We build farm sprayers and sell them through dealers. Growers with small, steep or wet plots, where a tractor can't go, are asking the dealers for a multirotor crop-spraying drone.

1. Carries 10 litres of spray, about 10 kg.
2. Flies for 10 minutes on one battery, starting with a full tank and spraying it out. A full tank can be emptied in 5 minutes or less.
3. Sprays a strip 3 m wide from 2 m above the crop, and keeps that height over uneven ground by itself.
4. Uses the pack that our dealers stock: lithium, 12 cells, 44.4 V, 16 Ah, 108 x 210 x 80 mm, 4.2 kg. Its plugs carry 90 A lasting and 250 A for seconds. Field charging gives 3.8 kW, so hovering with a full tank may take no more than that.
5. With one motor stopped and the tank full, it still holds its height and can be landed.
6. Takes off from a trailer deck 2.4 m square. For a pickup bed it packs down to 1.1 m square, without tools.
7. Weighs at most 20 kg with battery and empty tank, so that two people can lift it.
8. Lands with a full tank at 1 m/s without lasting damage.
9. Tank and battery are refilled and changed outdoors without tools, in either order.
10. Spray drift wets it on every flight, and it works in dust and sun. The electronics must stay dry.
11. A dealer changes a blade, a motor or a motor's controller with hand tools and no soldering. Spares should fit as many positions as possible.
12. We expect to sell 100 a year. Parts and assembly, without the battery, should cost us no more than 4,500 dollars each.

## Design

**What has to be lifted**

Spray is 10 kg and the pack 4.2. A budget of 14.7 kg for the machine with its pack falls 2.2 kg short of the sized pieces. I estimate 16.9 kg, which is the figure in the specification, so I work with 26.9 kg at take-off.

A stopped motor settles the number of rotors. The controller throttles back the opposite one too, so I count both as lost. Six motors of 6.5 kgf would leave four, 26 kgf, which is no more than the weight. Within the 2.4 m deck six rotors could swing 30 inch propellers. These would hover on less power, but each motor would then need over 9 kgf for a useful margin, and every failure would cost a third of the thrust. I take eight smaller ones. Six remaining motors give 6 x 6.5 x cos 4° = 38.9 kgf, 1.45 times the weight. All eight give 51.9 kgf, 1.93 times.

The motors stand on a 1,500 mm circle. Neighbours are 574 mm apart, which allows 533 mm (21 inch) propellers. The tips sweep 2,033 mm.

**Current, the tightest limit**

At 6,160 rpm a propeller asks about 1.7 N m. A 160 rpm/V motor gives 0.060 N m per amp, so that is 28 A, or 30 with losses. Eight motors, the pump and the electronics draw 243 A, just under the plugs' 250. Larger motors would pass it. In hover a rotor needs about 0.88 N m against 1.1 lasting. Two 688 bearings in each motor carry the 64 N of thrust.

Ideal hover power for 264 N over 1.79 m² of disc is 2,050 W. With 63% for the propellers and 88% for motors and controllers it becomes 3.7 kW, and pump and electronics bring it to 3.8 kW, or 85 A.

Each motor leans 4° about its arm. That costs 0.2% of lift. In hover it adds about 2.3 N x 0.71 m = 1.6 N m of yaw per rotor to the propeller's own 0.88.

**Eight arms in a pickup bed**

Eight straight arms hinged at the body would each be about 600 mm long. Two of them can't lie along one side of a 1.1 m square without crossing, so they would have to fold at two levels. Instead, four root tubes leave the body and each ends in a fork with two folding arms. The hinges then lie far out, and only 403 mm swings.

Neighbouring arms fold toward each other. The first goes to 105°, just short of the next root tube, and the second to about 78°. The outer motors then lie 424 mm from the centre lines. With the blades swung back along the arms, the package is about 0.95 m square.

The hinge is a ground 5 mm pin in polymer bushes. It stands upright, so a level machine puts no turning load on it. Two squeezed O-rings should brake it with about 1.3 N m. An arm of 0.7 kg with its centre 0.36 m out needs 1.2 N m at 30° of tilt, and one with a nozzle about 1.4, which the rings may not hold.

So four hook-and-loop straps, 20 x 750 mm, tie the folded arms down, one for each pair. In flight they lie wound on the legs. A strap is laid round the first arm's root tube before the arms fold, as another motor comes to rest about 4 mm from that tube. It then takes a full turn round the first arm, where it sticks to itself, and goes round the second beside its motor base. That takes about 680 mm.

An 8 mm sprung button locks each arm. It stands in a closed hole of a tongue on the fork, so flight loads cross it and don't push it out. I estimate 860 N there at full thrust: 860 / (8 x 3.0) = 36 MPa on the tongue. A knob under the socket draws the button back 4 mm against 7 to 13 N.

**Tubes: aluminium or carbon**

Carbon would save mass, but the cost aim speaks for sawn and drilled aluminium. The root tube, 30 x 1.5 mm, bears 2 x 64 N at 552 mm from the edge of its clamp. That is 71 N m and 78 MPa. The outer tube, 25 x 1 mm, bears 23 N m at its socket, or 53 MPa. 6061 yields at about 240 MPa. Bolt holes at the top and bottom of both tubes can about triple the stress locally, so fatigue there must be worked out before release, and the walls thickened if it governs.

The legs are different, because they must store the landing. 26.9 kg at 1 m/s is 13.5 J. A 20 x 1 mm leg of 7075, bent over the 300 mm between its sockets, stores about 4.7 J before it yields, and four store 19 J. In 6061 they would store less than a third of that and stay bent. Foam feet on the skids give the first 5 mm of stroke.

**Tank under, battery between**

The tank rests on the rails between the legs, under the body, and the pack lies in a trough in its top. The filler stands on a nose behind the pack, so either can be served first. The pack slides in from the front, under two hook-and-loop straps. A gutter drains spills out of the trough.

The tank is rotomoulded in HDPE with a 3 mm wall. That process wants rounded edges and an even wall, and inserts, neck and outlet are spin-welded on afterwards. Blow moulding would need a dearer tool for 100 tanks a year.

A bought diaphragm pump of 3.5 l/min and 3.5 bar feeds four size 015 nozzles, about 2.5 l/min together. Its rotor gives 0.15 N m at 3,000 rpm, 47 W, for 20 W of hydraulic work. The nozzles hang under the four side rotors in two pairs about 1.26 m apart, so that the downwash carries the spray down. A bought radar on the landing gear measures the height.

**Making a hundred a year**

- Shells: 1.5 mm ASA, thermoformed with 4° of draft and trimmed. An injection tool of 30,000 dollars would add 300 to each drone in the first year.
- Plates, deck, tray and covers: flat laser-cut sheet without bends.
- Forks, sockets, motor bases, clamps and tees: milled and anodised. The sockets are of 7075.
- Pins, buttons, knobs and drop flanges: turned.
- Motors, controllers, blades, pump, radar, fittings and all electronics but the distribution board: bought.

All outer tubes and motor bases are alike, but for the bases' colour. The lean comes from the socket's cross bolt, and two screws in the base stand in holes of the tube, so nobody can set it wrongly.

**Leads, hoses and spray**

Two 6 AWG leads pass a gland to a distribution board between the centre plates. A sheathed 7 mm cable runs from there through the tubes to each controller, which sits in the motor base, bonded to the aluminium cover that cools it. Folding draws 37 mm of cable, and 40 mm of slack lies wound in the outer tube. Clear 8 mm hoses are tied under the arms.

A rubber strip behind the shells' seam, a foam lip round the lower plate and a bung in each root tube are meant to keep drift out. A membrane vent lets the barometer breathe.

**Assembly and service**

The lower plate is fitted with its electronics first, then root tubes and upper plate. Next come one pair of legs, the tank with its pump, the other pair and the skids. Forks, arms and motors follow, then hoses, canopy, mast, battery and arm straps, and the propellers last. For service, the controller comes down with its cover and unplugs; on the four side arms the nozzle drop is unscrewed first. Four screws inside the base release the motor.

**Check against the brief**

1. 10 litres: drawn for 10, with nothing shown to spare for shrinkage or a thick wall. The first tank has to be measured, and the mould enlarged if it holds less. The tank has no baffles, so sloshing must be flown.
2. 10 minutes: to be tested. Four fifths of 710 Wh should last about 12 minutes if the tank empties evenly over the flight, but only 9 if it stays full. Emptying takes about 4 minutes by the nozzles' rating, also to be tested.
3. Strip of 3 m and height keeping: to be tested.
4. Pack: fits, and the peak of 243 A is within 250 only while every controller holds its limit of 30 A, still to be measured. Hover at 3.8 kW is to be tested, as it has no margin. If the propellers reach only 40%, it becomes 5.9 kW and 133 A, past the plugs' lasting rating, and a full tank flies for 6 minutes.
5. One motor stopped: missed where a shorted controller is the cause, as that can stop all eight motors. Otherwise 1.45 times the weight by calculation. Four of the six rotors that remain turn one way and two the other, so to hold its heading the opposite motor must keep some thrust; control to be tested. The six then need 0.88 x 8 / 6 = 1.2 N m each, just over their lasting 1.1, so it has to land at once.
6. Deck and bed: met for size, at 2.03 m and about 0.95 m. At 30° of tilt an arm with a nozzle already asks 1.4 N m of O-rings that give 1.3, so a hook-and-loop strap ties each folded pair to a root tube; strapped only to each other, a pair could still swing out together. Only the rings' friction keeps the second arm from swinging further in, where its blades would meet those of the first, and 1.4 N m can overcome it. A spacer between the two arms must be added, which the model lacks, and the ride in the bed then tested.
7. Mass: met, at an estimated 16.9 kg against 20. Take-off at 26.9 kg is above 25 kg, where many countries tighten their rules, so please name the countries of sale; their approval is open.
8. Landing: to be tested, 13.5 J against about 19. The sum leaves out that the tank ties the legs together at the upper rails. If that tie is stiff, only about 170 mm of each leg bends and the four store some 11 J, too little without the foam. The foam's share has to be worked out, and the legs made stronger if it falls short.
9. Refilling and changing: met by the layout. There are 58 mm between pack and lower plate, and only 28 under the main leads' gland, so reaching the straps with gloves on is to be tested.
10. Dry electronics: to be tested in the body, missed in the motor bases. Their drains and phase holes let spray reach the plugs of the potted controllers, which need sealing. Dust and sun: to be tested, with the controllers' heat.
11. Service: met for blades, motors and controllers. Blades come in two hands. A new arm is workshop work, since its latch hole is reamed together with the fork.
12. Cost: not costed; parts and assembly must be priced against 4,500 dollars. Aluminium tubes, formed shells, the rotomoulded tank and the shared parts serve it.

The motor branches have no fuses. The pack's protection board has to cut a short. In the air that would stop all eight motors for one failed controller, and the machine would fall. Before release each branch needs protection of its own, tested with the dealers' pack to open before the pack's board does. Still to be worked out are the current and time at which that board trips, a fuse or electronic switch that carries 30 A, breaks a short at 50.4 V and is quicker than the board, and its place on the distribution board. A common fuse may melt too slowly. The model still lacks this protection.

design.py (build123d, millimetres) builds the pieces and their assembly, and ends with product, the parts list, where each made piece names the folder of its shop programs. Its other words: bodies: what moves as one, the first standing still; joins: how the copies of a body hold; joints: a tree, each at 0 in the pose drawn; stops: copies that meet at the end of a range; springs: their two ends; cables: drawn only; order: each copy with the way it comes from, and how far; show: about six seconds of the product at work; carries: the load of its use; yearly: how many are made in a year; spec: the ratings, loads, sizes and flows of such a product; drives: what moves each axis; tools: tool points with their payload; balances: it walks, flies, swims or balances; tolerances: datums, sizes and fits that matter, by piece. Part 1 of 4:

FILE: design.py
import math
from functools import cache

from build123d import *


# ---- Layout: the red side is the front (-y)
MOTOR_CIRCLE, FORK_R, ARM_Z = 1500, 365, 395
MOTOR_LEAN = 4  # each motor leans about its arm, so that its thrust adds to its yawing torque
_ALONG, _ACROSS = MOTOR_CIRCLE / 2 * math.cos(math.pi / 8) - FORK_R, MOTOR_CIRCLE / 2 * math.sin(math.pi / 8)
BRANCH, ARM_L = math.degrees(math.atan2(_ACROSS, _ALONG)), math.hypot(_ALONG, _ACROSS)
ROTOR_POSE = [90, 150, 30, 79, 102, 164, 17, 56]
BLADE_POSE = {"blade 5a": -17, "blade 8a": 6}
RED_FORKS, RED_BASES, SPRAY_ARMS = (2, 3), (5, 6), (0, 3, 4, 7)
CLEAR = {3: 3.4, 4: 4.5, 5: 5.5}
PITCH = {3: 0.5, 4: 0.7, 5: 0.8, 6: 1}
SEAT = 0.1  # a tube's seat over the tube
FIT_HOLE = 3.1  # for an M3 screw that clocks a tube
LEAD_IN = 0.4

# ---- Body shells
SHELL_X, SHELL_Y, FACET_R, SHELL_CORNER = 133, 155, 165, 14
SHELL_WALL, SHELL_DRAFT, SEAM, WALL_SCATTER = 1.5, 4, 0.5, 0.1
STRIP_H, STRIP_T = 12, 2  # a rubber strip laps the seam from inside
GASKET_INSIDE, GASKET_T, GASKET_PRESS = (122.5, 140, 153, 10), 3, 1.5  # a foam lip seals the lower plate to the skirt
VENT_AT, VENT_D, VENT_THREAD, VENT_HEAD, VENT_NUT = (-48, 112), 12, 10, (16, 6), (17, 5)  # the barometer breathes through a membrane
CANOPY_H, CANOPY_EDGE, SKIRT_H, SKIRT_EDGE = 36, 13, 41, 7
CHANNEL_HALF, CHANNEL_DEPTH, CHANNEL_FLANK = 55, 4, 6
SKIRT_LIP, SKIRT_NOTCH, SKIRT_NOTCH_W = 13, 11, 30  # what is left of the skirt's floor
ARM_HOLE, SEAL_D, SEAL_T, SEAL_NECK, SEAL_STRETCH = 34, 40, 6, 4, 1.2
SHELL_SCREW_Y = 45  # canopy screws at the sides

# ---- Centre frame
PLATE_X, PLATE_Y, PLATE_FACET, PLATE_T, PLATE_GAP = 127, 144, 152, 2, 42
LOWER_PLATE, DRIVER_HOLE, CLINCH = (128, 146, 160), 7, (5.4, 0.9, 7.9, 2)  # clinch nut: shank and its length, body and its height
LOWER_Z, UPPER_Z = ARM_Z - PLATE_GAP / 2 - PLATE_T, ARM_Z + PLATE_GAP / 2
CLAMP_R, CLAMP_W, CLAMP_T, CLAMP_SCREWS, CLAMP_GAP = (88, 136), 48, 10, 39, 0.8
DOWEL_D, DOWEL_HOLE, DOWEL_L, DOWEL_OUT = 3, 2.97, 8, 3
BRACKET_L, BRACKET_W, BRACKET_H, BRACKET_TAP, BRACKET_BOLT = 15, 10, 8, 5.5, 11
WINDOW = (92, 116, 76)  # upper plate: half width of the middle window in x and y, y of the end windows, to the middle one's diagonal edges
LEAD_Y, SIDE_GLAND_X, GLAND_PITCH, GLAND_PLAY = -30, 92, 1.5, 0.3
GLAND_D, GLAND_THREAD, GLAND_BORE, GLAND_FLATS, GLAND_H, GLAND_NUT = 25, 9, 17, 30, 30, (32, 6)
GLANDS = [(0, LEAD_Y), (-SIDE_GLAND_X, 0)]
PANEL_D, PANEL_THREAD, PANEL_FLANGE, PANEL_H, PANEL_NUT = 16, 15, 20, 4, (19, 3)  # the pump's socket, M12 A-coded to IEC 61076-2-101
M12_D, M12_THREAD, M12_RING, M12_L = 12, 8.5, 20, 46.5

# ---- Arms
ROOT_D, ROOT_WALL, ROOT_FROM = 30, 1.5, 82
ARM_D, ARM_WALL = 25, 1
FORK_H, FORK_ROOT_D, FORK_ROOT_END, FORK_NECK, FORK_SEAT = 34, 35, -60, -20, 40
FORK_BOLTS = (-50, -32)
BRANCH_HALF, JOINT_U, FORK_FILLET, FORK_CORNER = 15, 33, 3.2, 4
FORK_RECESS = (12, 29, 16, 1.5)  # from, to, width, depth
ROOT_WAY, ROOT_WAY_END, BRANCH_WAY, BRANCH_WAY_Z = 24, 6, 16, 4  # cable ways
MOTOR_CABLE, CABLE_BUSH, SLACK_R, SLACK_PITCH, SLACK_TURNS = 7, (BRANCH_WAY + 0.4, 2, 22), 7.8, 80, 3
LINER_BORE, LINER_L, LINER_FLARE, LINER_GRIP = 12, 12, (1.2, 2.5), 0.1
BUNG_R, BUNG_T, BUNG_GRIP, BUNG_CABLE, BUNG_AERIAL, AERIAL_LEAD = 108, 8, 1, (6, 3), (0, -7.5), 2
HINGE_V, KNUCKLE_R, KNUCKLE_H, FOLD, HEEL = 22.5, 7, 20, 105, 10
PIN_D, PIN_PLAY, PIN_HEAD, PIN_HEAD_H, PIN_THREAD = 5, 0.03, 9, 2.5, 7.5
PIN_RELIEF, PIN_SLOT = (3, 1.5), (1.5, 1.2)
BUSH_D, BUSH_L, BUSH_FLANGE, BUSH_LIP, HINGE_PLAY = 7, 8, 11, 1, 0.15
RING_CORD = 1.5  # an O-ring of 90 Shore round each flange, squeezed 23%, shuts out spray; the pair brakes the fold with about 1.3 N m
SOCKET_D, SOCKET_H, SOCKET_END, SOCKET_BOLT, COLLAR_END, COLLAR_V = 30, 29, 71, 58, 45.5, 12.5
SOCKET_SEAT = SOCKET_END - COLLAR_END
TONGUE_END, TONGUE_T, TONGUE_TOP, TONGUE_GAP, TONGUE_TIP = 53, 3.5, -1, 0.2, 1.5
# The button is a plain bolt in a closed hole, so no load urges it out: full thrust puts 860 N on it, 36 MPa on the tongue
LATCH_U, LATCH_Z, LATCH_D, LATCH_TRAVEL, LATCH_CHAMFER = 39.5, -9.5, 8, 4, 0.5
LATCH_BACK, LATCH_FLAT, KNOB_V, KNOB_SLOT = 0, 1, -7, 6
KNOB_D, KNOB_H, KNOB_NECK, KNOB_BORE, KNOB_GAP = 10, 6, 5.5, 3.2, 0.5
SPRING_D, SPRING_WIRE, SPRING_FITTED, SPRING_FREE, SPRING_COILS = 7, 0.7, 10.5, 14.5, 5  # 7 N locked, 13 N drawn back
LATCH_FRONT = -BRANCH_HALF - TONGUE_GAP - TONGUE_T
KNOB_SEAT, KNOB_SLOT_V = LATCH_Z - LATCH_D / 2 + LATCH_FLAT, KNOB_V + LATCH_TRAVEL / 2
KNOB_L = KNOB_SEAT + FORK_H / 2 + KNOB_GAP + KNOB_H
FORK_GAP = KNUCKLE_H + 2 * (BUSH_LIP + HINGE_PLAY)
ANTENNA_U, ANTENNA_D, ANTENNA_L = -4, 9, 93
SMA_D, SMA_PITCH, SMA_THREAD, SMA_HEX = 6.35, 0.706, 5, (8, 2)  # RP-SMA, 1/4-36 UNS

# ---- Motor base, about the motor's axis
BASE_R, BASE_NOSE, BASE_H, NECK_W, NECK_END, NECK_BLEND = 33, 35.5, 32, 40, -76, 30
BASE_CLAMP_D, BASE_CLAMP_END, BASE_SEAT, BASE_WAY = 30, -107, 40, BRANCH_WAY
EAR_W, EAR_ROOT, EAR_Z, EAR_FILLET, EAR_SCREW_Z, EAR_SCREWS, SLIT = 13, -14.5, -22.5, 4.2, -18.7, (-101, -90), 2.5
BASE_PAD, BASE_PINS = 8, ((-100, FIT_HOLE), (-91, CLEAR[3]))  # two screws on top stand in holes of the tube: place, hole
BASE_WALL, BASE_ROOF, BAY_END, COVER_T = 2, 2.5, -55, 1.5
DROP_X, DROP_SCREWS = -61, 27
COVER_SCREWS = [(DROP_X, DROP_SCREWS / 2), (DROP_X, -DROP_SCREWS / 2), (21, 20), (21, -20)]
COVER_BOSS, COVER_TAP, COVER_DRAIN = 7, 7, 24
MOTOR_SQUARE, PHASE_X, PHASE_HOLE = 25, -24, 8
ESC, ESC_X, BULLET_D, BULLET_L = (52, 28, 11), -12, 3.5, 6
ESC_IN, ESC_OUT = [(5, 6), (-5, 6), (0, 7)], [(-5, 3.5), (0, 3.5), (5, 3.5)]  # sockets for plus, minus and signal, and for the phases

# ---- Motor and propeller, from the top of the base
MOTOR_D, MOTOR_H, FOOT_D, FOOT_H, BELL_GAP, BELL_CROWN, BELL_SLOPE = 68, 30, 67, 5.5, 0.5, 17, 4
STATOR_D, STACK, STACK_Z, SLOTS, POLES, AIR_GAP, MAGNET_T, SHAFT_D = 60, 15, 8.5, 24, 28, 0.4, 2, 8
STATOR_HUB, STATOR_YOKE, BEARING = 22, 38, (16, 5)
BEARING_Z = (2, STACK_Z + STACK - BEARING[1])
PIVOT_R, HUB_END_R, HUB_T, HUB_BLOCK, HUB_SCREWS, HUB_EAR_R, STRAP_T = 21, 8, 5, (26.4, 14), (12, 23), 4, 2
PIVOT_D, PIVOT_HEAD, PIVOT_HEAD_H, PIVOT_SINK, WASHER_T, WASHER_D, WASHER_BORE = 5, 9, 2, 1, 1, 10, 5.3
WAVE_D, WAVE_BORE, WAVE_STRIP, WAVE_T = 7.5, 5.5, 0.2, 1.5  # the blade's friction spring as fitted
PROP_D, PROP_PITCH, BLADE_ROOT_R, BLADE_ROOT_T, BLADE_SHANK, BLADE_SWING = 533, 178, 7.5, 4.5, 11, 92
# radius, leading edge, trailing edge, thickness, share of the full twist
BLADE_ROWS = [(31, 7, 7, 4.2, 0), (38, 7.5, 9.5, 4, 0.15), (47, 9.5, 18, 4, 0.38), (57, 11.5, 30, 4, 0.62), (70, 13, 38, 4, 0.9), (90, 13, 36, 3.8, 1),
              (125, 12, 30, 3.3, 1), (170, 10.5, 23, 2.7, 1), (220, 8.5, 16.5, 2, 1), (PROP_D / 2, 6.5, 12, 1.4, 1)]
BLADE_SECTIONS = 25
HUB_GAP = WAVE_T + BLADE_ROOT_T + WASHER_T
PIVOT_SHOULDER = PIVOT_SINK + HUB_GAP + STRAP_T

# ---- Nozzle drops, from the underside of the cover
DROP_FLANGE, DROP_FLANGE_T, DROP_SOCKET, DROP_SOCKET_L, DROP_SEAT = 34, 3, 21, 38, 30
SMALL_D, SMALL_WALL = 16, 1  # drops, rails and skids
DROP_END, DROP_HOSE_Z, DROP_HOSE_ANGLE, DROP_HOSE_HOLE = 168, 48, 35, 9
NOZZLE_CLAMP, NOZZLE_GRIP, NOZZLE_BODY, NOZZLE_L, VALVE_Z, VALVE_D, VALVE_L = 20, 14, 17, 36, 15, 28, 38
NOZZLE_CAP_D, NOZZLE_CAP_L = 27, 24
TIP_SCREEN_D, TIP_SCREEN_L, TIP_SCREEN_LIP = 9, 20, (14, 1)
UNION_D, UNION_L, UNION_OUT, COLLAR_L, COLLAR_GAP, DROP_HOSE, HOSE, SUCTION = 11.5, 28, 32, 3.4, 0.6, 6, 8, 10

# ---- Landing gear
TRACK, SKID_L, SKID_WALL, SKID_Z, SLEEVE_D, SLEEVE_L, SLEEVE_BACK, PLUG_OUT = 480, 496, 1.5, 16, 32, 110, 2, 3
LEG_D, LEG_WALL, LEG_Y, LEG_SPLAY, LEG_L, LEG_BOLT = 20, 1, 80, 20, 351, 13
LEG_BRACKET_X, LEG_BRACKET_W, LEG_BRACKET_T, LEG_SEAT, LEG_SCREWS = (77, 127), 25, 8, 30, ((82, 118), 16)
LEG_RELIEF_X, LEG_RELIEF = 110, (14, 3)
TEE_R, TEE_WALL, TEE_FLOOR, TEE_EAR, TEE_EAR_Z, TEE_SLIT = 13, 3, 2, 8, (-7, 5), 1.2
SKID_TEE_SEAT, RAIL_TEE_SEAT, TEE_PAD = 22, 16, 5
TEE_SOLE = 11  # leaves skids and foam 5 mm of stroke before a tee meets the ground
RAIL_Z, LOW_RAIL_Z = 215, 140
RAIL_CLAMP_W, TAB_REACH, TAB_T, TAB_Y = 14, 34, 5, 44
RADAR_Y, RADAR_FEET, RADAR_Z, RADAR_D, RADAR_L, RADAR_X, RADAR_SEAM = -20, 30, 118, (84, 78), 98, -232, 8

# ---- Tank
TANK_X, TANK_Y, TANK_Z, TANK_WALL, TANK_EDGE, TANK_RIM, TANK_BLEND = 148, 173, (106, 269), 3, 9, 6, 4
TANK_BAND, TANK_PARTING = (176, 232), 212  # the upright band round the tank
TANK_CORNER, TANK_FLOOR, TANK_TOP = (106, 112), (62, 100), (126, 108)
TROUGH_X, TROUGH_Y, TROUGH_Z, TROUGH_LIP, DIMPLE = 73, 113, 228, 238, (21, 221)
GUTTER_END, GUTTER_FALL = 90, 0.3  # the notch in the lip runs on under the battery as a gutter that drains the trough
NOSE_X, NOSE_Y, NOSE_Z, FILLER_Y, FILLER_D, FILLER_H = 92, 252, (160, 262), 196, 63, 20  # the tank holds 10 litres
NOSE_SHOULDER = (46, 212)  # half width of its top, height of its sides
SUMP_Y, SUMP_D, SUMP_H, SUMP_HOLE, FILLER_HOLE, FILLER_BORE = -22, 46, 10, 24, 57, 53
CAP_WALL, FILLER_THREAD, FILLER_PITCH, STRAINER_LIP, STRAINER_H = 4, 14, 3, 1.5, 40
WELD_LIP, WELD_T, OUTLET_D, OUTLET_H = 4, 3, 20, 7
LEDGE_X, LEDGE_W = 116, 44
INSERT_D, INSERT_L, INSERT_FLANGE, INSERT_LIP = 9, 8, 14, 2
BATTERY, TRAY, TRAY_T, TRAY_SCREWS, STRAP_Y, STRAP_W, WEB_T = (108, 210, 80), (132, 208), 1.5, (121, 170), 50, 20, 1.2
BATTERY_PAD, BATTERY_PAD_X = (20, 150), 38
ARM_STRAP_L, ARM_STRAP_UP = 750, 284  # its length, and its place along a leg from the skid's axis
PUMP_Y, PUMP_FEET, PUMP_D, PUMP_DROP, PUMP_HEAD, PUMP_PORT, PUMP_SOCKET, FOOT_T = 62, (64, 36), 48, 29, 44, (42, -31), 14, 3
ELBOW_HEX, ELBOW_BODY, ELBOW_DROP, ELBOW_REACH, PORT = 16, 18, 16.5, 27, (13.16, 1.337, 7)  # G1/4 port
METER_UP, METER, METER_FEET, METER_PORT = 20, (50, 24, 18), 64, 12
FILTER_AT, FILTER_D, FILTER_L, FEED_HOSE = (-73, 35.5, 74), 22, 52, 15
HOSE_TEE_D, HOSE_TEE_ARM = 14, 18
PLUG_D, PLUG_L, PLUG_PIN, BALANCE_PLUG = 13, 30, 8, (16, 9, 26)

# ---- Mast and electronics
MAST_R, MAST_CLAMP_W, MAST_BASE, MAST_BASE_H, MAST_SEAT, MAST_D, MAST_TOP, GPS_D, GPS_H = 190, 16, (15, 9), 24, 15, 5, 526, 50, 12
MAST_DECK, MAST_STUD = 25, 8.5
BOARD, BOARD_CLIP, BOARD_T, BOARD_LIFT, BOARD_HOLES, STANDOFF = 100, 6, 2, 10, 82, 15
OUTLET_Y, SIGNAL_Y, AUX_Y, LEAD_PITCH, LEAD_HOLE, DECK, DECK_ARM, DECK_T = 9, 26, -28, 9.5, 5.7, (52, 66), 12, 1.5
XT60, XT60_PITCH, XT60_PINS, XT60_NOSE, XT60_PLUG, MODULE_Y = (15.5, 8.2, 9.5), 7.2, 7.65, 7.7, 17, 106
CONTROLLER, POWER_MODULE, RECEIVER, PAD, PAD_T = (40, 54, 14), (50, 30, 13), (46, 30, 13), (36, 26), 2
GH_4, GH_10, XH_2, XH_3 = (7, 8.3, 4.3), (7, 15.8, 4.3), (11.5, 7.4, 6.1), (11.5, 9.9, 6.1)  # JST sockets with their plugs in
TIE_W, TIE_T, ARM_TIE, ROOT_TIE = 3.6, 1.2, 155, 250

UP, DOWN = (Align.CENTER, Align.CENTER, Align.MIN), (Align.CENTER, Align.CENTER, Align.MAX)
CUT = Mode.SUBTRACT


def sin(a):
    return math.sin(math.radians(a))


def cos(a):
    return math.cos(math.radians(a))


def tan(a):
    return math.tan(math.radians(a))


def facing(at, way):
    """A place whose z axis points along way."""
    return Plane(origin=at, z_dir=way).location


def rod(at, way, d, length, mode=Mode.ADD):
    """A cylinder in the open part, from a point along a direction."""
    with Locations(facing(at, way)):
        Cylinder(d / 2, length, align=UP, mode=mode)


def drilled(at, way, d, depth, point=0, lead=0):
    """A hole in the open part, with a drill's point of that angle and a lead-in chamfer if asked."""
    with Locations(facing(at, way)):
        Cylinder(d / 2, depth, align=UP, mode=CUT)
        if lead:
            Cone(d / 2 + lead, d / 2, lead, align=UP, mode=CUT)
        if point:
            with Locations((0, 0, depth)):
                Cone(d / 2, 0, d / 2 / tan(point / 2), align=UP, mode=CUT)


def tapped(at, way, m, depth):
    """A blind thread in the open part, with its core hole three pitches deeper."""
    drilled(at, way, m, depth)
    drilled(at, way, m - PITCH[m], depth + 3 * PITCH[m], point=140)


def turned(points):
    """A solid of revolution from (radius, z) points."""
    with BuildPart() as part:
        with BuildSketch(Plane.XZ):
            Polygon(*points, align=None)
        revolve(axis=Axis.Z)
    return part.part


def octagon(x, y, facet, corner):
    """Half width, half length, distance to the diagonal edges, corner radius."""
    k = facet * math.sqrt(2)
    with BuildSketch() as plan:
        Polygon((x, k - x), (k - y, y), (y - k, y), (-x, k - x), (-x, x - k), (y - k, -y), (k - y, -y), (x, x - k), align=None)
        fillet(plan.vertices(), corner)
    return plan.sketch


# ======== Body shells: the seam lies on z = 0

@cache
def shell_form(height, edge, inset, foot=0, top_channel=True):
    """The outside (inset 0) or the inside of a shell, running foot past the seam."""
    def plan(z):
        less = inset + z * tan(SHELL_DRAFT)
        return Pos(0, 0, z) * octagon(SHELL_X - less, SHELL_Y - less, FACET_R - less, SHELL_CORNER + 4 - less)

    def profile(x, depth):
        less, top = inset + depth, height - inset - (depth if top_channel else -2)
        wide, narrow = SHELL_Y - less + (foot + 1) * tan(SHELL_DRAFT), SHELL_Y - less - top * tan(SHELL_DRAFT)
        with BuildSketch(Plane.YZ.offset(x)) as side:
            Polygon((-wide, -foot - 1), (wide, -foot - 1), (narrow, top), (-narrow, top), align=None)
            fillet(side.vertices().group_by(Axis.Y)[-1], edge - inset)
        return side.sketch

    floor = CHANNEL_HALF + inset * 0.3
    sides = [profile(x, depth) for x, depth in ((-150, -2), (-floor - 1.5 * CHANNEL_FLANK, -2), (-floor, CHANNEL_DEPTH), (floor, CHANNEL_DEPTH), (floor + 1.5 * CHANNEL_FLANK, -2), (150, -2))]
    start = plan(-foot)
    with BuildPart() as form:
        extrude(start, amount=height - inset + foot, taper=SHELL_DRAFT)
        fillet(form.faces().sort_by(Axis.Z)[-1].edges(), edge - inset)
        loft(sides, ruled=True, mode=Mode.INTERSECT)
    return form.part


def wall_inside(azimuth, across, z):
    """Where a bracket meets the inside of a shell, z from the seam; x points out."""
    reach = (SHELL_X if azimuth % 180 == 0 else SHELL_Y - CHANNEL_DEPTH) - z * tan(SHELL_DRAFT) - SHELL_WALL
    return Rot(0, 0, azimuth) * Pos(reach, across, z)


def wall_screw(azimuth, across, z):
    """Where that bracket's screw bears on the outside."""
    return wall_inside(azimuth, across, z) * Rot(0, 90 - SHELL_DRAFT, 0) * Pos(0, 0, SHELL_WALL)


CANOPY_SCREWS = [(a, y, PLATE_GAP / 2 - BRACKET_H / 2) for a in (0, 180) for y in (-SHELL_SCREW_Y, SHELL_SCREW_Y)]
SKIRT_SCREWS = [(a, 0, PLATE_GAP / 2 + PLATE_T + BRACKET_H / 2) for a in (0, 90, 180, 270)]


def make_shell(outside, inside, screws, opening=None):
    with BuildPart() as shell:
        add(outside)
        add(inside, mode=CUT)
        split(bisect_by=Plane.XY.offset(SEAM / 2))
        for a in range(45, 360, 90):
            drilled((0, 0, 0), (cos(a), sin(a), 0), ARM_HOLE, 2 * FACET_R)
        with Locations(*[wall_screw(*s) for s in screws]):
            Cylinder(CLEAR[3] / 2, 4 * SHELL_WALL, mode=CUT)
        if opening:
            extrude(opening, amount=SKIRT_H + 1, mode=CUT)
    return shell.part


def make_canopy():
    return make_shell(shell_form(CANOPY_H, CANOPY_EDGE, 0), shell_form(CANOPY_H, CANOPY_EDGE, SHELL_WALL, 1), CANOPY_SCREWS)


def skirt_opening():
    with BuildSketch() as opening:
        add(octagon(SHELL_X - SKIRT_LIP, SHELL_Y - CHANNEL_DEPTH - SKIRT_LIP, FACET_R - SKIRT_LIP, SHELL_CORNER))
        with GridLocations(2 * SHELL_X - 20, 2 * LEG_Y, 2, 2):
            RectangleRounded(50, SKIRT_NOTCH_W, 4)  # the legs pass here
    return opening.sketch


def make_skirt():
    """Drawn floor up, as it is formed."""
    return make_shell(shell_form(SKIRT_H, SKIRT_EDGE, 0, 0, False), shell_form(SKIRT_H, SKIRT_EDGE, SHELL_WALL, 1, False), SKIRT_SCREWS, Pos(0, 0, SKIRT_H - SKIRT_NOTCH) * skirt_opening())


def shell_plan(inset, z=0):
    """The outline of a shell, so far inside its skin and so far from the seam."""
    less, floor = inset + z * tan(SHELL_DRAFT), CHANNEL_HALF + inset * 0.3
    mouth, deep, proud = floor + 1.5 * CHANNEL_FLANK, SHELL_Y - less - CHANNEL_DEPTH, SHELL_Y - less + 2
    with BuildSketch() as plan:
        add(octagon(SHELL_X - less, SHELL_Y - less, FACET_R - less, SHELL_CORNER + 4 - less))
        with PolarLocations(0, 2):
            Polygon((-floor, deep), (floor, deep), (mouth, proud), (-mouth, proud), align=None, mode=CUT)
    return plan.sketch


def make_seam_strip(azimuth):
    """From one arm seal to the next, as fitted: its lower half is bonded to the skirt, and the canopy's draft presses the upper half in."""
    with BuildPart() as strip:
        with BuildSketch():
            add(shell_plan(SHELL_WALL))
            add(shell_plan(SHELL_WALL + STRIP_T), mode=CUT)
            with Locations(Rot(0, 0, azimuth - 45)):
                Rectangle(2 * FACET_R, 2 * FACET_R, align=(Align.MIN, Align.MIN), mode=Mode.INTERSECT)
        extrude(amount=STRIP_H / 2, both=True)
        for a in (azimuth - 45, azimuth + 45):
            drilled((0, 0, 0), (cos(a), sin(a), 0), ARM_HOLE, 2 * FACET_R)
    return strip.part


def make_plate_gasket():
    with BuildPart() as gasket:
        with BuildSketch():
            add(shell_plan(SHELL_WALL - GASKET_PRESS, (PLATE_GAP - GASKET_T) / 2))
            add(octagon(*GASKET_INSIDE), mode=CUT)
        extrude(amount=GASKET_T)
    return gasket.part


def make_root_bung():
    """Shuts a root tube round its two motor cables and the aerial lead."""
    with BuildPart() as bung:
        with BuildSketch():
            Circle(ROOT_D / 2 - ROOT_WALL + BUNG_GRIP / 2)
            with Locations((0, BUNG_CABLE[1])), GridLocations(2 * BUNG_CABLE[0], 1, 2, 1):
                Circle(MOTOR_CABLE / 2, mode=CUT)
            with Locations(BUNG_AERIAL):
                Circle(AERIAL_LEAD / 2, mode=CUT)
        extrude(amount=BUNG_T)
    return bung.part


def make_vent_plug():
    """Its head bears on z = 0. The membrane under its cap is left out"""
    with BuildPart() as plug:
        with BuildSketch():
            RegularPolygon(VENT_HEAD[0] / 2, 6, major_radius=False)
        extrude(amount=VENT_HEAD[1])
        rod((0, 0, 0), (0, 0, -1), VENT_D, VENT_THREAD)
        drilled((0, 0, -VENT_THREAD), (0, 0, 1), VENT_D / 2, VENT_THREAD + VENT_HEAD[1] - 1.5)
        drilled((0, -VENT_HEAD[0], VENT_HEAD[1] / 2), (0, 1, 0), 2, 2 * VENT_HEAD[0])
    return plug.part


# ======== Tank: drawn in its place

def faceted(planes, radius, grow):
    """A block cut by planes (point, outward normal), its edges rounded; grow moves every face outward."""
    with BuildPart() as block:
        with Locations((0, 0, 200)):
            Box(800, 800, 500)
        for at, normal in planes:
            normal = Vector(normal).normalized()
            split(bisect_by=Plane(origin=Vector(at) - normal * radius, z_dir=normal), keep=Keep.BOTTOM)
        offset(amount=radius + grow, kind=Kind.ARC)
    return block.part


def slope(a, b, axis):
    """The face through two points (reach, z) on the +x or +y side; a is the lower."""
    normal, rise = b[1] - a[1], a[0] - b[0]
    return ((a[0], 0, a[1]), (normal, 0, rise)) if axis == "x" else ((0, a[0], a[1]), (0, normal, rise))


def mirrored(planes, xs=(1, -1), ys=(1, -1)):
    return list(dict.fromkeys(((p[0] * sx, p[1] * sy, p[2]), (n[0] * sx, n[1] * sy, n[2])) for p, n in planes for sx in xs for sy in ys))


def leg_x(z):
    return TRACK / 2 - (z - SKID_Z) * tan(LEG_SPLAY)


LEDGE_Z = RAIL_Z + INSERT_LIP - SMALL_D / 2 - 3 + TAB_T
TAB_X = leg_x(RAIL_Z) - TAB_REACH


@cache
def tank_form(inset):
    """The tank's outside (inset 0) or its inside."""
    (low, high), (floor, top) = TANK_BAND, TANK_Z
    (cx, cy), corner = TANK_CORNER, (TANK_Y - TANK_CORNER[1], TANK_X - TANK_CORNER[0])
    body = faceted(mirrored([
        ((0, 0, floor), (0, 0, -1)), ((0, 0, top), (0, 0, 1)), ((TANK_X, 0, 0), (1, 0, 0)), ((0, TANK_Y, 0), (0, 1, 0)), ((cx, TANK_Y, 0), (*corner, 0)),
        slope((TANK_FLOOR[0], floor), (TANK_X, low), "x"), slope((TANK_FLOOR[1], floor), (TANK_Y, low), "y"),
        slope((TANK_X, high), (TANK_TOP[0], top), "x"), slope((TANK_Y, high), (TANK_TOP[1], top), "y"),
        ((cx, TANK_Y, low + 2), (*corner, -78)), ((cx, TANK_Y, high), (*corner, 72))]), TANK_EDGE, -inset)
    nose = faceted(mirrored([
        ((0, 0, NOSE_Z[1]), (0, 0, 1)), ((NOSE_X, 0, 0), (1, 0, 0)), ((0, NOSE_Y, 0), (0, 1, 0)), ((0, TANK_FLOOR[1] - 10, 0), (0, -1, 0)), ((NOSE_X, NOSE_Y - 26, 0), (1, 1, 0)),
        slope((NOSE_X, NOSE_SHOULDER[1]), (NOSE_SHOULDER[0], NOSE_Z[1]), "x"),
        slope((TANK_FLOOR[1] - 10, floor + 22), (NOSE_Y, NOSE_Z[0]), "y")], ys=(1,)), TANK_EDGE, -inset)
    trough = faceted(mirrored([
        ((0, 0, TROUGH_Z), (0, 0, -1)), ((TROUGH_X, 0, TROUGH_Z), (1, 0, -0.1)), ((0, TROUGH_Y, TROUGH_Z), (0, 1, -0.1)),
        ((0, -TROUGH_Y, TROUGH_Z), (0, TROUGH_Z - TROUGH_LIP, TROUGH_Y - TANK_Y))], ys=(1,)), 5, inset)
    dimple = faceted(mirrored([((0, -TANK_Y, DIMPLE[1]), (0, sin(GUTTER_FALL), -cos(GUTTER_FALL))), ((DIMPLE[0], 0, DIMPLE[1]), (1, 0, -0.5)), ((0, GUTTER_END, DIMPLE[1]), (0, 1, -0.5))],
                              ys=(1,)), 5, inset)
    ledges = [faceted([((0, 0, LEDGE_Z), (0, 0, 1)), ((side * LEDGE_X, 0, LEDGE_Z), (-side, 0, 0.1)), *[((0, y + s * LEDGE_W / 2, LEDGE_Z), (0, s, 0.1)) for s in (-1, 1)]], 4, inset)
              for side in (-1, 1) for y in (-TAB_Y, TAB_Y)]
    with BuildPart() as form:
        add(body)
        add(nose)
        fillet(form.edges(Select.NEW), TANK_BLEND + inset)
        for hollow in (ledges, trough, dimple):
            add(hollow, mode=CUT)
            fillet(form.edges(Select.NEW), TANK_RIM - inset)
        rod((0, SUMP_Y, floor + 10), (0, 0, -1), SUMP_D - 2 * inset, 10 + SUMP_H - inset)
        fillet(form.edges(Select.NEW), TANK_BLEND / 2 + inset)
        fillet(form.faces().sort_by(Axis.Z)[0].edges(), TANK_RIM - inset)
    return form.part


METER_SLOPE = math.degrees(math.atan2(TANK_BAND[0] - TANK_Z[0], TANK_Y - TANK_FLOOR[1]))
METER_FACE = Pos(0, -TANK_FLOOR[1], TANK_Z[0]) * Rot(180 - METER_SLOPE, 0, 0) * Pos(0, METER_UP, 0)
PUMP_FACE = Location((0, PUMP_Y, TANK_Z[0]), (180, 0, 0))


def corners(x, y):
    return [(sx * x / 2, sy * y / 2) for sx in (-1, 1) for sy in (-1, 1)]


# Each insert lies on the tank's skin, z outward
TAB_INSERTS = [Location((x, y, LEDGE_Z), (180, 0, 0)) for x, y in corners(2 * TAB_X, 2 * TAB_Y)]
TRAY_INSERTS = [Pos(x, y, TROUGH_Z) for x, y in corners(*TRAY_SCREWS)]
PUMP_INSERTS = [PUMP_FACE * Pos(x, y) for x, y in corners(*PUMP_FEET)]
METER_INSERTS = [METER_FACE * Pos(x * METER_FEET / 2, 0) for x in (-1, 1)]
INSERTS = TAB_INSERTS + TRAY_INSERTS + PUMP_INSERTS + METER_INSERTS
FILLER_TOP, SUMP_END = NOSE_Z[1] + FILLER_H, TANK_Z[0] - SUMP_H


def make_tank():
    outside, inside = tank_form(0), tank_form(TANK_WALL)
    with BuildPart() as tank:
        add(outside)
        add(inside, mode=CUT)
        drilled((0, FILLER_Y, NOSE_Z[1]), (0, 0, -1), FILLER_HOLE, 2 * TANK_WALL)
        drilled((0, SUMP_Y, SUMP_END), (0, 0, 1), SUMP_HOLE, 2 * TANK_WALL)
        with Locations(*INSERTS):
            Cylinder(INSERT_D / 2, 3 * TANK_WALL, mode=CUT)
    return tank.part


def make_tank_insert():
    # Such tanks have their inserts moulded in; these are blind and spin-welded on, so that no liquid passes them
    spigot = INSERT_D / 2 - 0.1
    return turned([(2.5, INSERT_LIP), (INSERT_FLANGE / 2, INSERT_LIP), (INSERT_FLANGE / 2, 0), (spigot, 0), (spigot, 0.6 - INSERT_L),
                   (spigot - 0.6, -INSERT_L), (0, -INSERT_L), (0, 1.5 - INSERT_L), (2.5, 1.5 - INSERT_L)])


def make_filler_neck():
    bore, spigot, flange = FILLER_BORE / 2, FILLER_HOLE / 2 - 0.1, FILLER_D / 2 + WELD_LIP
    return turned([(bore, -TANK_WALL), (spigot - 0.5, -TANK_WALL), (spigot, 0.5 - TANK_WALL), (spigot, 0), (flange, 0), (flange, WELD_T), (FILLER_D / 2, WELD_T), (FILLER_D / 2, FILLER_H), (bore, FILLER_H)])


def make_filler_cap():
    """Its inside floor lies on z = 0, and its skirt hangs down."""
    depth = FILLER_THREAD + STRAINER_LIP
    with BuildPart() as cap:
        with Locations((0, 0, -depth)):
            Cylinder(FILLER_D / 2 + CAP_WALL, depth + 3, align=UP)
        fillet(cap.edges().sort_by(Axis.Z)[-1], 2)
        with PolarLocations(FILLER_D / 2 + CAP_WALL + 3, 12):
            Cylinder(4.2, 3 * depth, mode=CUT)
        Cylinder(FILLER_D / 2, depth, align=DOWN, mode=CUT)
        rod((0, 0, 3), (0, 0, 1), 22, 3)
        drilled((0, 0, 0), (0, 0, 1), 2, 6)  # vent
    return cap.part


def make_strainer():
    r = FILLER_BORE / 2 - 1
    with BuildPart() as basket:
        add(turned([(r - 1.2, STRAINER_LIP), (FILLER_D / 2 - 1.5, STRAINER_LIP), (FILLER_D / 2 - 1.5, 0), (r, 0), (r - 3, -STRAINER_H), (0, -STRAINER_H),
                    (0, 1.2 - STRAINER_H), (r - 4.1, 1.2 - STRAINER_H)]))
        with Locations((0, 0, -STRAINER_H)), GridLocations(5, 1, 7, 1):
            Box(1.5, 28, 4, mode=CUT)
    return basket.part


def make_outlet_boss():
    """z points out of the sump."""
    port, spigot, flange = PORT[0] / 2, SUMP_HOLE / 2 - 0.1, SUMP_HOLE / 2 + WELD_LIP
    return turned([(port, -TANK_WALL), (spigot - 0.5, -TANK_WALL), (spigot, 0.5 - TANK_WALL), (spigot, 0), (flange, 0), (flange, WELD_T), (OUTLET_D / 2, WELD_T), (OUTLET_D / 2, OUTLET_H), (port, OUTLET_H)])


def make_outlet_elbow():
    with BuildPart() as elbow:
        with BuildSketch():
            RegularPolygon(ELBOW_HEX / 2, 6, major_radius=False)
        extrude(amount=5.5)
        rod((0, 0, 0), (0, 0, -1), PORT[0], PORT[2])
        rod((0, 0, 5.5), (0, 0, 1), ELBOW_BODY, ELBOW_DROP + ELBOW_BODY / 2 - 5.5)
        fillet(elbow.edges().sort_by(Axis.Z)[-1], 5)
        rod((0, 0, ELBOW_DROP), (1, 0, 0), ELBOW_BODY - 1, ELBOW_REACH - COLLAR_L)
        rod((0, 0, ELBOW_DROP), (1, 0, 0), SUCTION + 4, ELBOW_REACH)
        drilled((0, 0, ELBOW_DROP + 4), (0, 0, -1), 7, 40)
        drilled((0, 0, ELBOW_DROP), (1, 0, 0), 6, ELBOW_REACH)
        drilled((6, 0, ELBOW_DROP), (1, 0, 0), SUCTION + 0.2, ELBOW_REACH)
    return elbow.part


def make_suction_filter():
    """Its halves unscrew for cleaning; the screen between them is left out"""
    half, r, neck, bore = FILTER_L / 2, FILTER_D / 2, SUCTION / 2 + 3, SUCTION / 2 + 0.1
    outside = [(r, half - 12), (neck, half - 9), (neck, half), (bore, half), (bore, half - PUMP_SOCKET), (r - 2, half - PUMP_SOCKET)]
    return turned(outside + [(x, -z) for x, z in outside[::-1]])


def make_collar():
    """The blue release collar of a push-in fitting; its sleeve inside the fitting is left out"""
    return turned([(HOSE / 2 + 0.1, 0), (HOSE / 2 + 2.6, 0), (HOSE / 2 + 2.6, COLLAR_L - 0.5), (HOSE / 2 + 2.1, COLLAR_L), (HOSE / 2 + 0.1, COLLAR_L)])


def make_hose_tee():
    """Its run lies along z, and its branch along x."""
    with BuildPart() as tee:
        Cylinder(HOSE_TEE_D / 2, 2 * HOSE_TEE_ARM)
        rod((0, 0, 0), (1, 0, 0), HOSE_TEE_D - 0.6, HOSE_TEE_ARM)
        Cylinder(3, 2 * HOSE_TEE_ARM, mode=CUT)
        drilled((0, 0, 0), (1, 0, 0), 5, HOSE_TEE_ARM)
        for way in (Vector(0, 0, 1), Vector(0, 0, -1), Vector(1, 0, 0)):
            drilled(way * 6, way, HOSE + 0.2, HOSE_TEE_ARM)
    return tee.part


def make_hose_union():
    r, half = UNION_D / 2, UNION_L / 2
    return turned([(DROP_HOSE / 2 + 0.1, -half), (r - 1.5, -half), (r - 0.7, 1 - half), (r - 0.7, -4), (r - 1.8, -2), (r - 1.8, 2), (r, 4), (r, half), (HOSE / 2 + 0.1, half),
                   (HOSE / 2 + 0.1, 3), (2, 3), (2, -3), (DROP_HOSE / 2 + 0.1, -3)])


def make_pump():
    """Feet on z = 0; the valve head lies toward -y, the motor's stator toward +y."""
    axis, port = Vector(0, 0, PUMP_DROP), Vector(0, PUMP_PORT[1], PUMP_DROP)
    with BuildPart() as pump:
        with BuildSketch():
            RectangleRounded(PUMP_FEET[0] + 14, PUMP_FEET[1] + 14, 6)
            with Locations(*corners(*PUMP_FEET)):
                Circle(CLEAR[5] / 2, mode=CUT)
        extrude(amount=FOOT_T)
        with Locations((0, -5, FOOT_T)):
            Box(26, 44, 8, align=UP)
        with BuildSketch(Plane.XZ.offset(8)), Locations((0, PUMP_DROP)):
            RectangleRounded(PUMP_HEAD, PUMP_HEAD, 7)
        extrude(amount=32)
        rod(axis + (0, -8, 0), (0, 1, 0), PUMP_D - 2, 28)  # crank case with the eccentric
        rod(axis + (0, 20, 0), (0, 1, 0), PUMP_D - 8, 17)  # stator
        drilled(axis + (0, 37, 0), (0, -1, 0), 5, 30)
        rod(port - (PUMP_PORT[0], 0, 0), (1, 0, 0), SUCTION + 4, 2 * PUMP_PORT[0])
        drilled(port - (PUMP_PORT[0], 0, 0), (1, 0, 0), 6, 2 * PUMP_PORT[0])
        for side, hose in ((-1, SUCTION), (1, HOSE)):  # push-in ports
            drilled(port + (side * PUMP_PORT[0], 0, 0), (-side, 0, 0), hose + 0.2, PUMP_SOCKET)
    return pump.part


def make_pump_rotor():
    with BuildPart() as bell:
        add(turned([(PUMP_D / 2, 0.5), (PUMP_D / 2, 18), (PUMP_D / 2 - 3, 21), (0, 21), (0, -12), (2.48, -12), (2.48, 18), (PUMP_D / 2 - 3.6, 18), (PUMP_D / 2 - 3.6, 0.5)]))
    return bell.part


def make_flow_meter():
    with BuildPart() as meter:
        with BuildSketch():
            SlotCenterToCenter(METER_FEET, 14)
            with GridLocations(METER_FEET, 1, 2, 1):
                Circle(CLEAR[5] / 2, mode=CUT)
        extrude(amount=FOOT_T)
        with BuildSketch():
            RectangleRounded(METER[0], METER[1], 4)
        extrude(amount=METER[2])
        chamfer(meter.faces().sort_by(Axis.Z)[-1].edges(), 1.5)
        drilled((-METER[0] / 2, 0, METER_PORT), (1, 0, 0), HOSE + 0.2, METER[0])
    return meter.part


def make_battery_tray():
    with BuildPart() as tray:
        with BuildSketch():
            RectangleRounded(*TRAY, 10)
            with Locations(*corners(*TRAY_SCREWS)):
                Circle(CLEAR[5] / 2, mode=CUT)
            with Locations(*corners(BATTERY[0] + 2, 2 * STRAP_Y)):
                SlotOverall(STRAP_W + 7, 4, rotation=90, mode=CUT)
            for side in (-1, 1):
                with Locations((side * 24, 0)), GridLocations(1, 22, 1, 8):
                    SlotOverall(42, 10, rotation=side * 25, mode=CUT)
        extrude(amount=TRAY_T)
    return tray.part


def make_battery():
    with BuildPart() as pack:
        Box(*BATTERY, align=UP)
        fillet(pack.edges(), 4)
    return pack.part


def make_battery_strap():
    under = PAD_T + TRAY_T
    with BuildPart() as strap:
        with BuildSketch(Plane.XZ), Locations((0, (BATTERY[2] - under) / 2)):
            RectangleRounded(BATTERY[0] + 2 * WEB_T, BATTERY[2] + under + 2 * WEB_T, WEB_T + 0.5)
            RectangleRounded(BATTERY[0], BATTERY[2] + under, 0.5, mode=CUT)
        extrude(amount=STRAP_W / 2, both=True)
        with Locations((BATTERY[0] / 4, 0, BATTERY[2] + WEB_T)):
            Box(12, STRAP_W + 4, 2.5, align=UP)  # buckle
    return strap.part


def make_power_plug():
    """The lead enters at z = 0. Pin and socket of a pair are drawn alike"""
    return turned([(0, 0), (3.5, 0), (PLUG_D / 2, 7), (PLUG_D / 2, PLUG_L), (PLUG_PIN / 2, PLUG_L), (PLUG_PIN / 2, 12), (0, 12)])


def make_balance_plug():
    with BuildPart() as plug:
        Box(*BALANCE_PLUG, align=UP)
        chamfer(plug.edges().filter_by(Axis.Z), 1)
    return plug.part


# ======== Centre frame

def root_frame(f):
    """x runs out along root arm f from the middle of the body."""
    return Location((0, 0, ARM_Z), (0, 0, 45 + 90 * f))


def plan_of(places):
    return [(p.position.X, p.position.Y) for p in places]


CANOPY_AT, SKIRT_AT = Pos(0, 0, ARM_Z), Location((0, 0, ARM_Z), (180, 0, 0))
CLAMPS = [root_frame(f) * Pos(r, 0) for f in range(4) for r in CLAMP_R]
CLAMP_BOLTS = [at * Pos(0, s * CLAMP_SCREWS / 2) for at in CLAMPS for s in (-1, 1)]
CANOPY_BRACKETS, SKIRT_BRACKETS = [CANOPY_AT * wall_inside(*s) for s in CANOPY_SCREWS], [SKIRT_AT * wall_inside(*s) for s in SKIRT_SCREWS]
LEG_BRACKETS = [Rot(0, 0, turn) * Pos(0, y, LOWER_Z) for turn in (0, 180) for y in (-LEG_Y, LEG_Y)]
# A leg bracket's inner screws lie under a root tube, and come from below; the outer ones are driven through holes in the upper plate
INNER_BOLTS, OUTER_BOLTS = ([(x, s * LEG_SCREWS[1] / 2) for s in (-1, 1)] for x in LEG_SCREWS[0])
INNER_BOLTS_AT, OUTER_BOLTS_AT = ([at * Pos(*p) for at in LEG_BRACKETS for p in bolts] for bolts in (INNER_BOLTS, OUTER_BOLTS))
BOARD_AT = Location((0, 0, LOWER_Z + PLATE_T + BOARD_LIFT), (0, 0, 45))
POSTS = plan_of([BOARD_AT * Pos(x, y) for x, y in corners(BOARD_HOLES, BOARD_HOLES)])


def centre_plate(outline, holes, windows=None):
    with BuildPart() as plate:
        with BuildSketch():
            add(octagon(*outline, 10))
            for d, places in holes:
                with Locations(*places):
                    Circle(d / 2, mode=CUT)
            if windows:
                add(windows, mode=CUT)
        extrude(amount=PLATE_T)
    return plate.part


def make_lower_plate():
    brackets = plan_of([at * Pos(-BRACKET_BOLT, 0) for at in SKIRT_BRACKETS])
    return centre_plate(LOWER_PLATE, [(CLEAR[4], plan_of(CLAMP_BOLTS + OUTER_BOLTS_AT)), (CLINCH[0], plan_of(INNER_BOLTS_AT)), (CLEAR[3], brackets + POSTS),
                                      (GLAND_D + GLAND_PLAY, GLANDS), (PANEL_D + GLAND_PLAY, [(SIDE_GLAND_X, 0)]), (VENT_D + GLAND_PLAY, [VENT_AT])])


def make_upper_plate():
    with BuildSketch() as windows:
        add(octagon(WINDOW[0], WINDOW[0], WINDOW[2], 8))
        with GridLocations(1, 2 * WINDOW[1], 1, 2):
            RectangleRounded(90, 28, 8)
        with PolarLocations(sum(CLAMP_R) / 2, 4, 45):
            RectangleRounded(24, 30, 6)
    brackets = plan_of([at * Pos(-BRACKET_BOLT, 0) for at in CANOPY_BRACKETS])
    return centre_plate((PLATE_X, PLATE_Y, PLATE_FACET), [(CLEAR[4], plan_of(CLAMP_BOLTS)), (CLEAR[3], brackets), (DRIVER_HOLE, plan_of(OUTER_BOLTS_AT))], windows.sketch)


def root_clamp(side):
    """The half above (1) or below (-1) the tube, which runs along x."""
    high = (PLATE_GAP - CLAMP_GAP) / 2
    with BuildPart() as half:
        with BuildSketch(Plane.YZ):
            with Locations((0, side * (PLATE_GAP - high) / 2)):
                RectangleRounded(CLAMP_W, high, 1)
            Circle(ROOT_D / 2, mode=CUT)
        extrude(amount=CLAMP_T / 2, both=True)
        with GridLocations(1, CLAMP_SCREWS, 1, 2):
            Cylinder((CLEAR[4] if side > 0 else 4) / 2, PLATE_GAP, mode=CUT)
        if side < 0:
            drilled((0, 0, 0), (0, 0, -1), DOWEL_HOLE, PLATE_GAP)
    return half.part


def make_lower_clamp():
    return root_clamp(-1)


def make_upper_clamp():
    return root_clamp(1)

def make_shell_bracket():
    lean = BRACKET_H / 2 * tan(SHELL_DRAFT)
    with BuildPart() as bracket:
        with BuildSketch(Plane.XZ):
            Polygon((-BRACKET_L, -BRACKET_H / 2), (lean, -BRACKET_H / 2), (-lean, BRACKET_H / 2), (-BRACKET_L, BRACKET_H / 2), align=None)
        extrude(amount=BRACKET_W / 2, both=True)
        tapped((0, 0, 0), (-cos(SHELL_DRAFT), 0, -sin(SHELL_DRAFT)), 3, BRACKET_TAP)
        drilled((-BRACKET_BOLT, 0, -BRACKET_H / 2), (0, 0, 1), 3, BRACKET_H)
    return bracket.part


def make_arm_seal():
    """Stretched on its tube, its neck swells to 35 and is squeezed a fifth by the shells."""
    bore = (ROOT_D - SEAL_STRETCH) / 2
    with BuildPart() as seal:
        add(turned([(bore, -SEAL_NECK), (ARM_HOLE / 2 - 0.2, -SEAL_NECK), (ARM_HOLE / 2, 0), (SEAL_D / 2, 0), (SEAL_D / 2 - 0.2, SEAL_T), (bore, SEAL_T)]))
        fillet(seal.faces().sort_by(Axis.Z)[-1].outer_wire().edges(), 3)
    return seal.part


def make_gland():
    """It bears on z = 0. Its seal, with a hole for each lead, is drawn as one bore"""
    r, dome = GLAND_D / 2, GLAND_FLATS * 0.48
    with BuildPart() as gland:
        add(turned([(0, -GLAND_THREAD), (r - 0.7, -GLAND_THREAD), (r, 0.7 - GLAND_THREAD), (r, 0), (dome, 0), (dome, GLAND_H * 0.75), (dome * 0.9, GLAND_H * 0.9),
                    (GLAND_BORE / 2 + 1.2, GLAND_H), (0, GLAND_H)]))
        for start, share in ((0, 0.24), (0.27, 0.37)):  # body and dome nut
            with BuildSketch(Plane.XY.offset(start * GLAND_H)):
                RegularPolygon(GLAND_FLATS / 2, 6, major_radius=False)
            extrude(amount=share * GLAND_H)
        Cylinder(GLAND_BORE / 2, 2 * GLAND_H, mode=CUT)
    return gland.part


def make_panel_nut(m, flats, thick):
    with BuildPart() as nut:
        with BuildSketch():
            RegularPolygon(flats / 2, 6, major_radius=False)
            Circle(m / 2, mode=CUT)
        extrude(amount=thick)
    return nut.part


def make_pump_socket():
    """Its flange bears on z = 0, and the plug comes from +z. Key and contacts are left out"""
    with BuildPart() as socket:
        Cylinder(PANEL_FLANGE / 2, PANEL_H, align=UP)
        rod((0, 0, -PANEL_THREAD), (0, 0, 1), PANEL_D, PANEL_THREAD + PANEL_H)
        drilled((0, 0, PANEL_H), (0, 0, -1), M12_D, M12_THREAD + 1)
    return socket.part


def make_pump_plug():
    """Its ring bears on z = 0."""
    r = M12_RING / 2
    return turned([(0, -M12_THREAD), (M12_D / 2, -M12_THREAD), (M12_D / 2, 0), (r, 0), (r, 10), (r - 1, 11), (r - 1, M12_L - 14), (r - 3, M12_L - 12), (r - 3, M12_L - 2), (r - 5, M12_L), (0, M12_L)])


def make_clinch_nut():
    shank, length, body, high = CLINCH
    return turned([(2, -length), (shank / 2, -length), (shank / 2, 0), (body / 2, 0), (body / 2, high), (2, high)])


# ======== Electronics

LEAD_PADS = plan_of([Rot(0, 0, -45) * Pos(side * LEAD_PITCH / 2, LEAD_Y) for side in (-1, 1)])  # plus, minus


def make_power_board():
    with BuildPart() as board:
        with BuildSketch() as outline:
            Rectangle(BOARD, BOARD)
            chamfer(outline.vertices(), BOARD_CLIP)
            with Locations(*corners(BOARD_HOLES, BOARD_HOLES)):
                Circle(1.6, mode=CUT)
            with Locations(*LEAD_PADS):
                Circle(LEAD_HOLE / 2, mode=CUT)
            with PolarLocations(BOARD / 2 - XT60_PINS, 4), GridLocations(1, 2 * OUTLET_Y, 1, 2), GridLocations(1, XT60_PITCH, 1, 2):
                Circle(1.35, mode=CUT)
        extrude(amount=BOARD_T)
    return board.part


def xt60_section(less=0):
    with BuildSketch(Plane.YZ) as section:
        with Locations((0, XT60[1] / 2)):
            Rectangle(XT60[0] - 2 * less, XT60[1] - 2 * less)
        chamfer(section.vertices().group_by(Axis.X)[-1], 2.6 - 0.6 * less)  # the key
    return section.sketch


def make_motor_outlet():
    """The board's edge lies on x = 0."""
    body, nose = xt60_section(), xt60_section(0.9)
    with BuildPart() as outlet:
        extrude(body, amount=-XT60[2])
        extrude(nose, amount=XT60_NOSE)
    return outlet.part


def make_motor_plug():
    body, nose = xt60_section(), xt60_section(0.92)  # it grips the outlet's nose
    with BuildPart() as plug:
        extrude(body, amount=XT60_PLUG)
        extrude(nose, amount=XT60_NOSE, mode=CUT)
    return plug.part


def make_board_connector(size):
    """A socket with its keyed plug in; the leads leave at x = 0, over the board's edge."""
    long, wide, high = size
    with BuildPart() as connector:
        with Locations((-2, 0, 0)):
            Box(long - 2, wide, high, align=(Align.MAX, Align.CENTER, Align.MIN))
        with Locations((0, 0, high / 2)):
            Box(2, wide - 1.5, high - 1, align=(Align.MAX, Align.CENTER, Align.CENTER))
    return connector.part


def make_controller_deck():
    reach = BOARD_HOLES * math.sqrt(2)
    with BuildPart() as deck:
        with BuildSketch() as outline:
            RectangleRounded(*DECK, 6)
            SlotCenterToCenter(reach, DECK_ARM)
            SlotCenterToCenter(reach, DECK_ARM, rotation=90)
            fillet([v for v in outline.vertices() if abs(min(abs(v.X), abs(v.Y)) - DECK_ARM / 2) < 0.01 and max(abs(v.X), abs(v.Y)) < DECK[1] / 2 + 1], 8)
            with Locations(*POSTS):
                Circle(CLEAR[3] / 2, mode=CUT)
        extrude(amount=DECK_T)
    return deck.part


def make_module(size):
    """A cased unit with a socket in each end."""
    with BuildPart() as unit:
        with BuildSketch():
            RectangleRounded(size[0], size[1], 3)
        extrude(amount=size[2])
        chamfer(unit.faces().sort_by(Axis.Z)[-1].edges(), 0.8)
        ends = [(0, s * size[1] / 2, size[2] / 2) for s in (-1, 1)] if size[1] > size[0] else [Location((s * size[0] / 2, 0, size[2] / 2), (0, 0, 90)) for s in (-1, 1)]
        with Locations(*ends):
            Box(min(size[:2]) - 12, 4, 5, mode=CUT)
    return unit.part


def make_pad(size):
    with BuildPart() as pad:
        with BuildSketch():
            RectangleRounded(*size, 3)
        extrude(amount=PAD_T)
    return pad.part


def make_speed_controller():
    with BuildPart() as unit:
        with BuildSketch():
            RectangleRounded(ESC[0], ESC[1], 2)
        extrude(amount=ESC[2] - 4)
        with Locations((9 - ESC[0] / 2, 0, ESC[2] - 4)):
            Box(18, ESC[1] - 4, 4, align=UP)  # capacitors, under the potting
        for end, sockets in ((-1, ESC_IN), (1, ESC_OUT)):
            for y, z in sockets:
                drilled((end * ESC[0] / 2, y, z), (-end, 0, 0), BULLET_D, BULLET_L)
    return unit.part


def make_spacer():
    return turned([(1.6, 0), (3, 0), (3, BOARD_LIFT), (1.6, BOARD_LIFT)])


def make_standoff():
    with BuildPart() as post:
        with BuildSketch():
            RegularPolygon(2.75, 6, major_radius=False)
            Circle(1.5, mode=CUT)
        extrude(amount=STANDOFF)
    return post.part



ROOT_L = FORK_R + FORK_ROOT_END + FORK_SEAT - ROOT_FROM
ARM_FROM = COLLAR_END
ARM_TUBE_L = math.floor(ARM_L + BASE_CLAMP_END + BASE_SEAT - ARM_FROM)
DROP_FROM = DROP_SOCKET_L - DROP_SEAT
LEG_FROM = SMALL_D / 2 + TEE_FLOOR
RAIL_L = 2 * (LEG_Y - LEG_D / 2 - TEE_FLOOR)
MAST_FROM = MAST_DECK + MAST_BASE_H - MAST_SEAT
FORK_HOLES = list(zip(FORK_BOLTS, (CLEAR[3], FIT_HOLE)))
RAIL_UP = {z: (z - SKID_Z) / cos(LEG_SPLAY) for z in (RAIL_Z, LOW_RAIL_Z)}  # along a leg, from the skid's axis
# outside, wall, length, cross holes along x (place, size, through both walls)
TUBES = {
    "root": (ROOT_D, ROOT_WALL, ROOT_L, [(CLAMP_R[0] - ROOT_FROM, FIT_HOLE, False), *[(FORK_R + x - ROOT_FROM, size, True) for x, size in FORK_HOLES]]),
    "arm": (ARM_D, ARM_WALL, ARM_TUBE_L, [(SOCKET_BOLT - ARM_FROM, FIT_HOLE, True), *[(ARM_L + x - ARM_FROM, size, True) for x, size in BASE_PINS]]),
    "drop": (SMALL_D, SMALL_WALL, DROP_END - DROP_FROM, [(DROP_HOSE_Z - DROP_FROM, DROP_HOSE_HOLE, False)]),
    "leg": (LEG_D, LEG_WALL, LEG_L, [(z, CLEAR[3], True) for z in (LEG_BOLT, LEG_L - LEG_BOLT, *[up - LEG_FROM for up in RAIL_UP.values()])]),
    "rail": (SMALL_D, SMALL_WALL, RAIL_L, []),
    "skid": (SMALL_D, SKID_WALL, SKID_L, []),
    "sleeve": (SLEEVE_D, (SLEEVE_D - SMALL_D + 1) / 2, SLEEVE_L, []),  # 1 mm tight on the skid
    "bush": (*CABLE_BUSH, []),  # a rubber lining, squeezed a tenth in its cable way
    "mast": (MAST_D, 0, MAST_TOP - ARM_Z - MAST_FROM, []),
}


def tube(d, wall, length, holes):
    with BuildPart() as part:
        with BuildSketch():
            Circle(d / 2)
            if wall:
                Circle(d / 2 - wall, mode=CUT)
        extrude(amount=length)
        for z, size, through in holes:
            drilled((d / 2, 0, z), (-1, 0, 0), size, d if through else d / 2)
    return part.part


def make_root_tube():
    return tube(*TUBES["root"])


def make_arm_tube():
    return tube(*TUBES["arm"])


def make_drop_tube():
    return tube(*TUBES["drop"])


def make_leg():
    return tube(*TUBES["leg"])


def make_rail():
    return tube(*TUBES["rail"])


def make_skid():
    return tube(*TUBES["skid"])


def make_skid_sleeve():
    return tube(*TUBES["sleeve"])


def make_cable_bush():
    return tube(*TUBES["bush"])


def make_mast():
    return tube(*TUBES["mast"])


# ======== Fork and fold: u runs out along a branch from the fork's middle, v toward its hinge

def in_branch(side, u, v, z=0):
    return (Rot(0, 0, side * BRANCH) * Pos(u, side * v, z)).position


def near(sketch, points):
    return [v for v in sketch.vertices() if any(math.hypot(v.X - p[0], v.Y - p[1]) < 0.01 for p in map(tuple, points))]


def fork_plan(knuckles):
    waist = (FORK_ROOT_D / 2 * cos(BRANCH) - BRANCH_HALF) / sin(BRANCH)
    edge = [(FORK_NECK, FORK_ROOT_D / 2), (waist, FORK_ROOT_D / 2), tuple(in_branch(1, JOINT_U, BRANCH_HALF))[:2], tuple(in_branch(1, JOINT_U, -BRANCH_HALF))[:2]]
    crotch = (BRANCH_HALF / sin(BRANCH), 0)
    with BuildSketch() as plan:
        Polygon(*[(x, -y) for x, y in edge], crotch, *edge[::-1], align=None)
        fillet(near(plan, [crotch]), FORK_FILLET)
        fillet(near(plan, [(waist, FORK_ROOT_D / 2), (waist, -FORK_ROOT_D / 2)]), 8)
        for side in (-1, 1):
            if knuckles:
                with Locations(Location(in_branch(side, JOINT_U - KNUCKLE_R / 2, HINGE_V - 5), side * BRANCH)):
                    Rectangle(KNUCKLE_R, 10)
                with Locations(in_branch(side, JOINT_U, HINGE_V)):
                    Circle(KNUCKLE_R)
                fillet(near(plan, [in_branch(side, JOINT_U - KNUCKLE_R, BRANCH_HALF), in_branch(side, JOINT_U, HINGE_V - KNUCKLE_R)]), FORK_FILLET)
            else:
                fillet(near(plan, [in_branch(side, JOINT_U, BRANCH_HALF)]), FORK_CORNER)
    return plan.sketch


TONGUE_V = -BRANCH_HALF - TONGUE_GAP
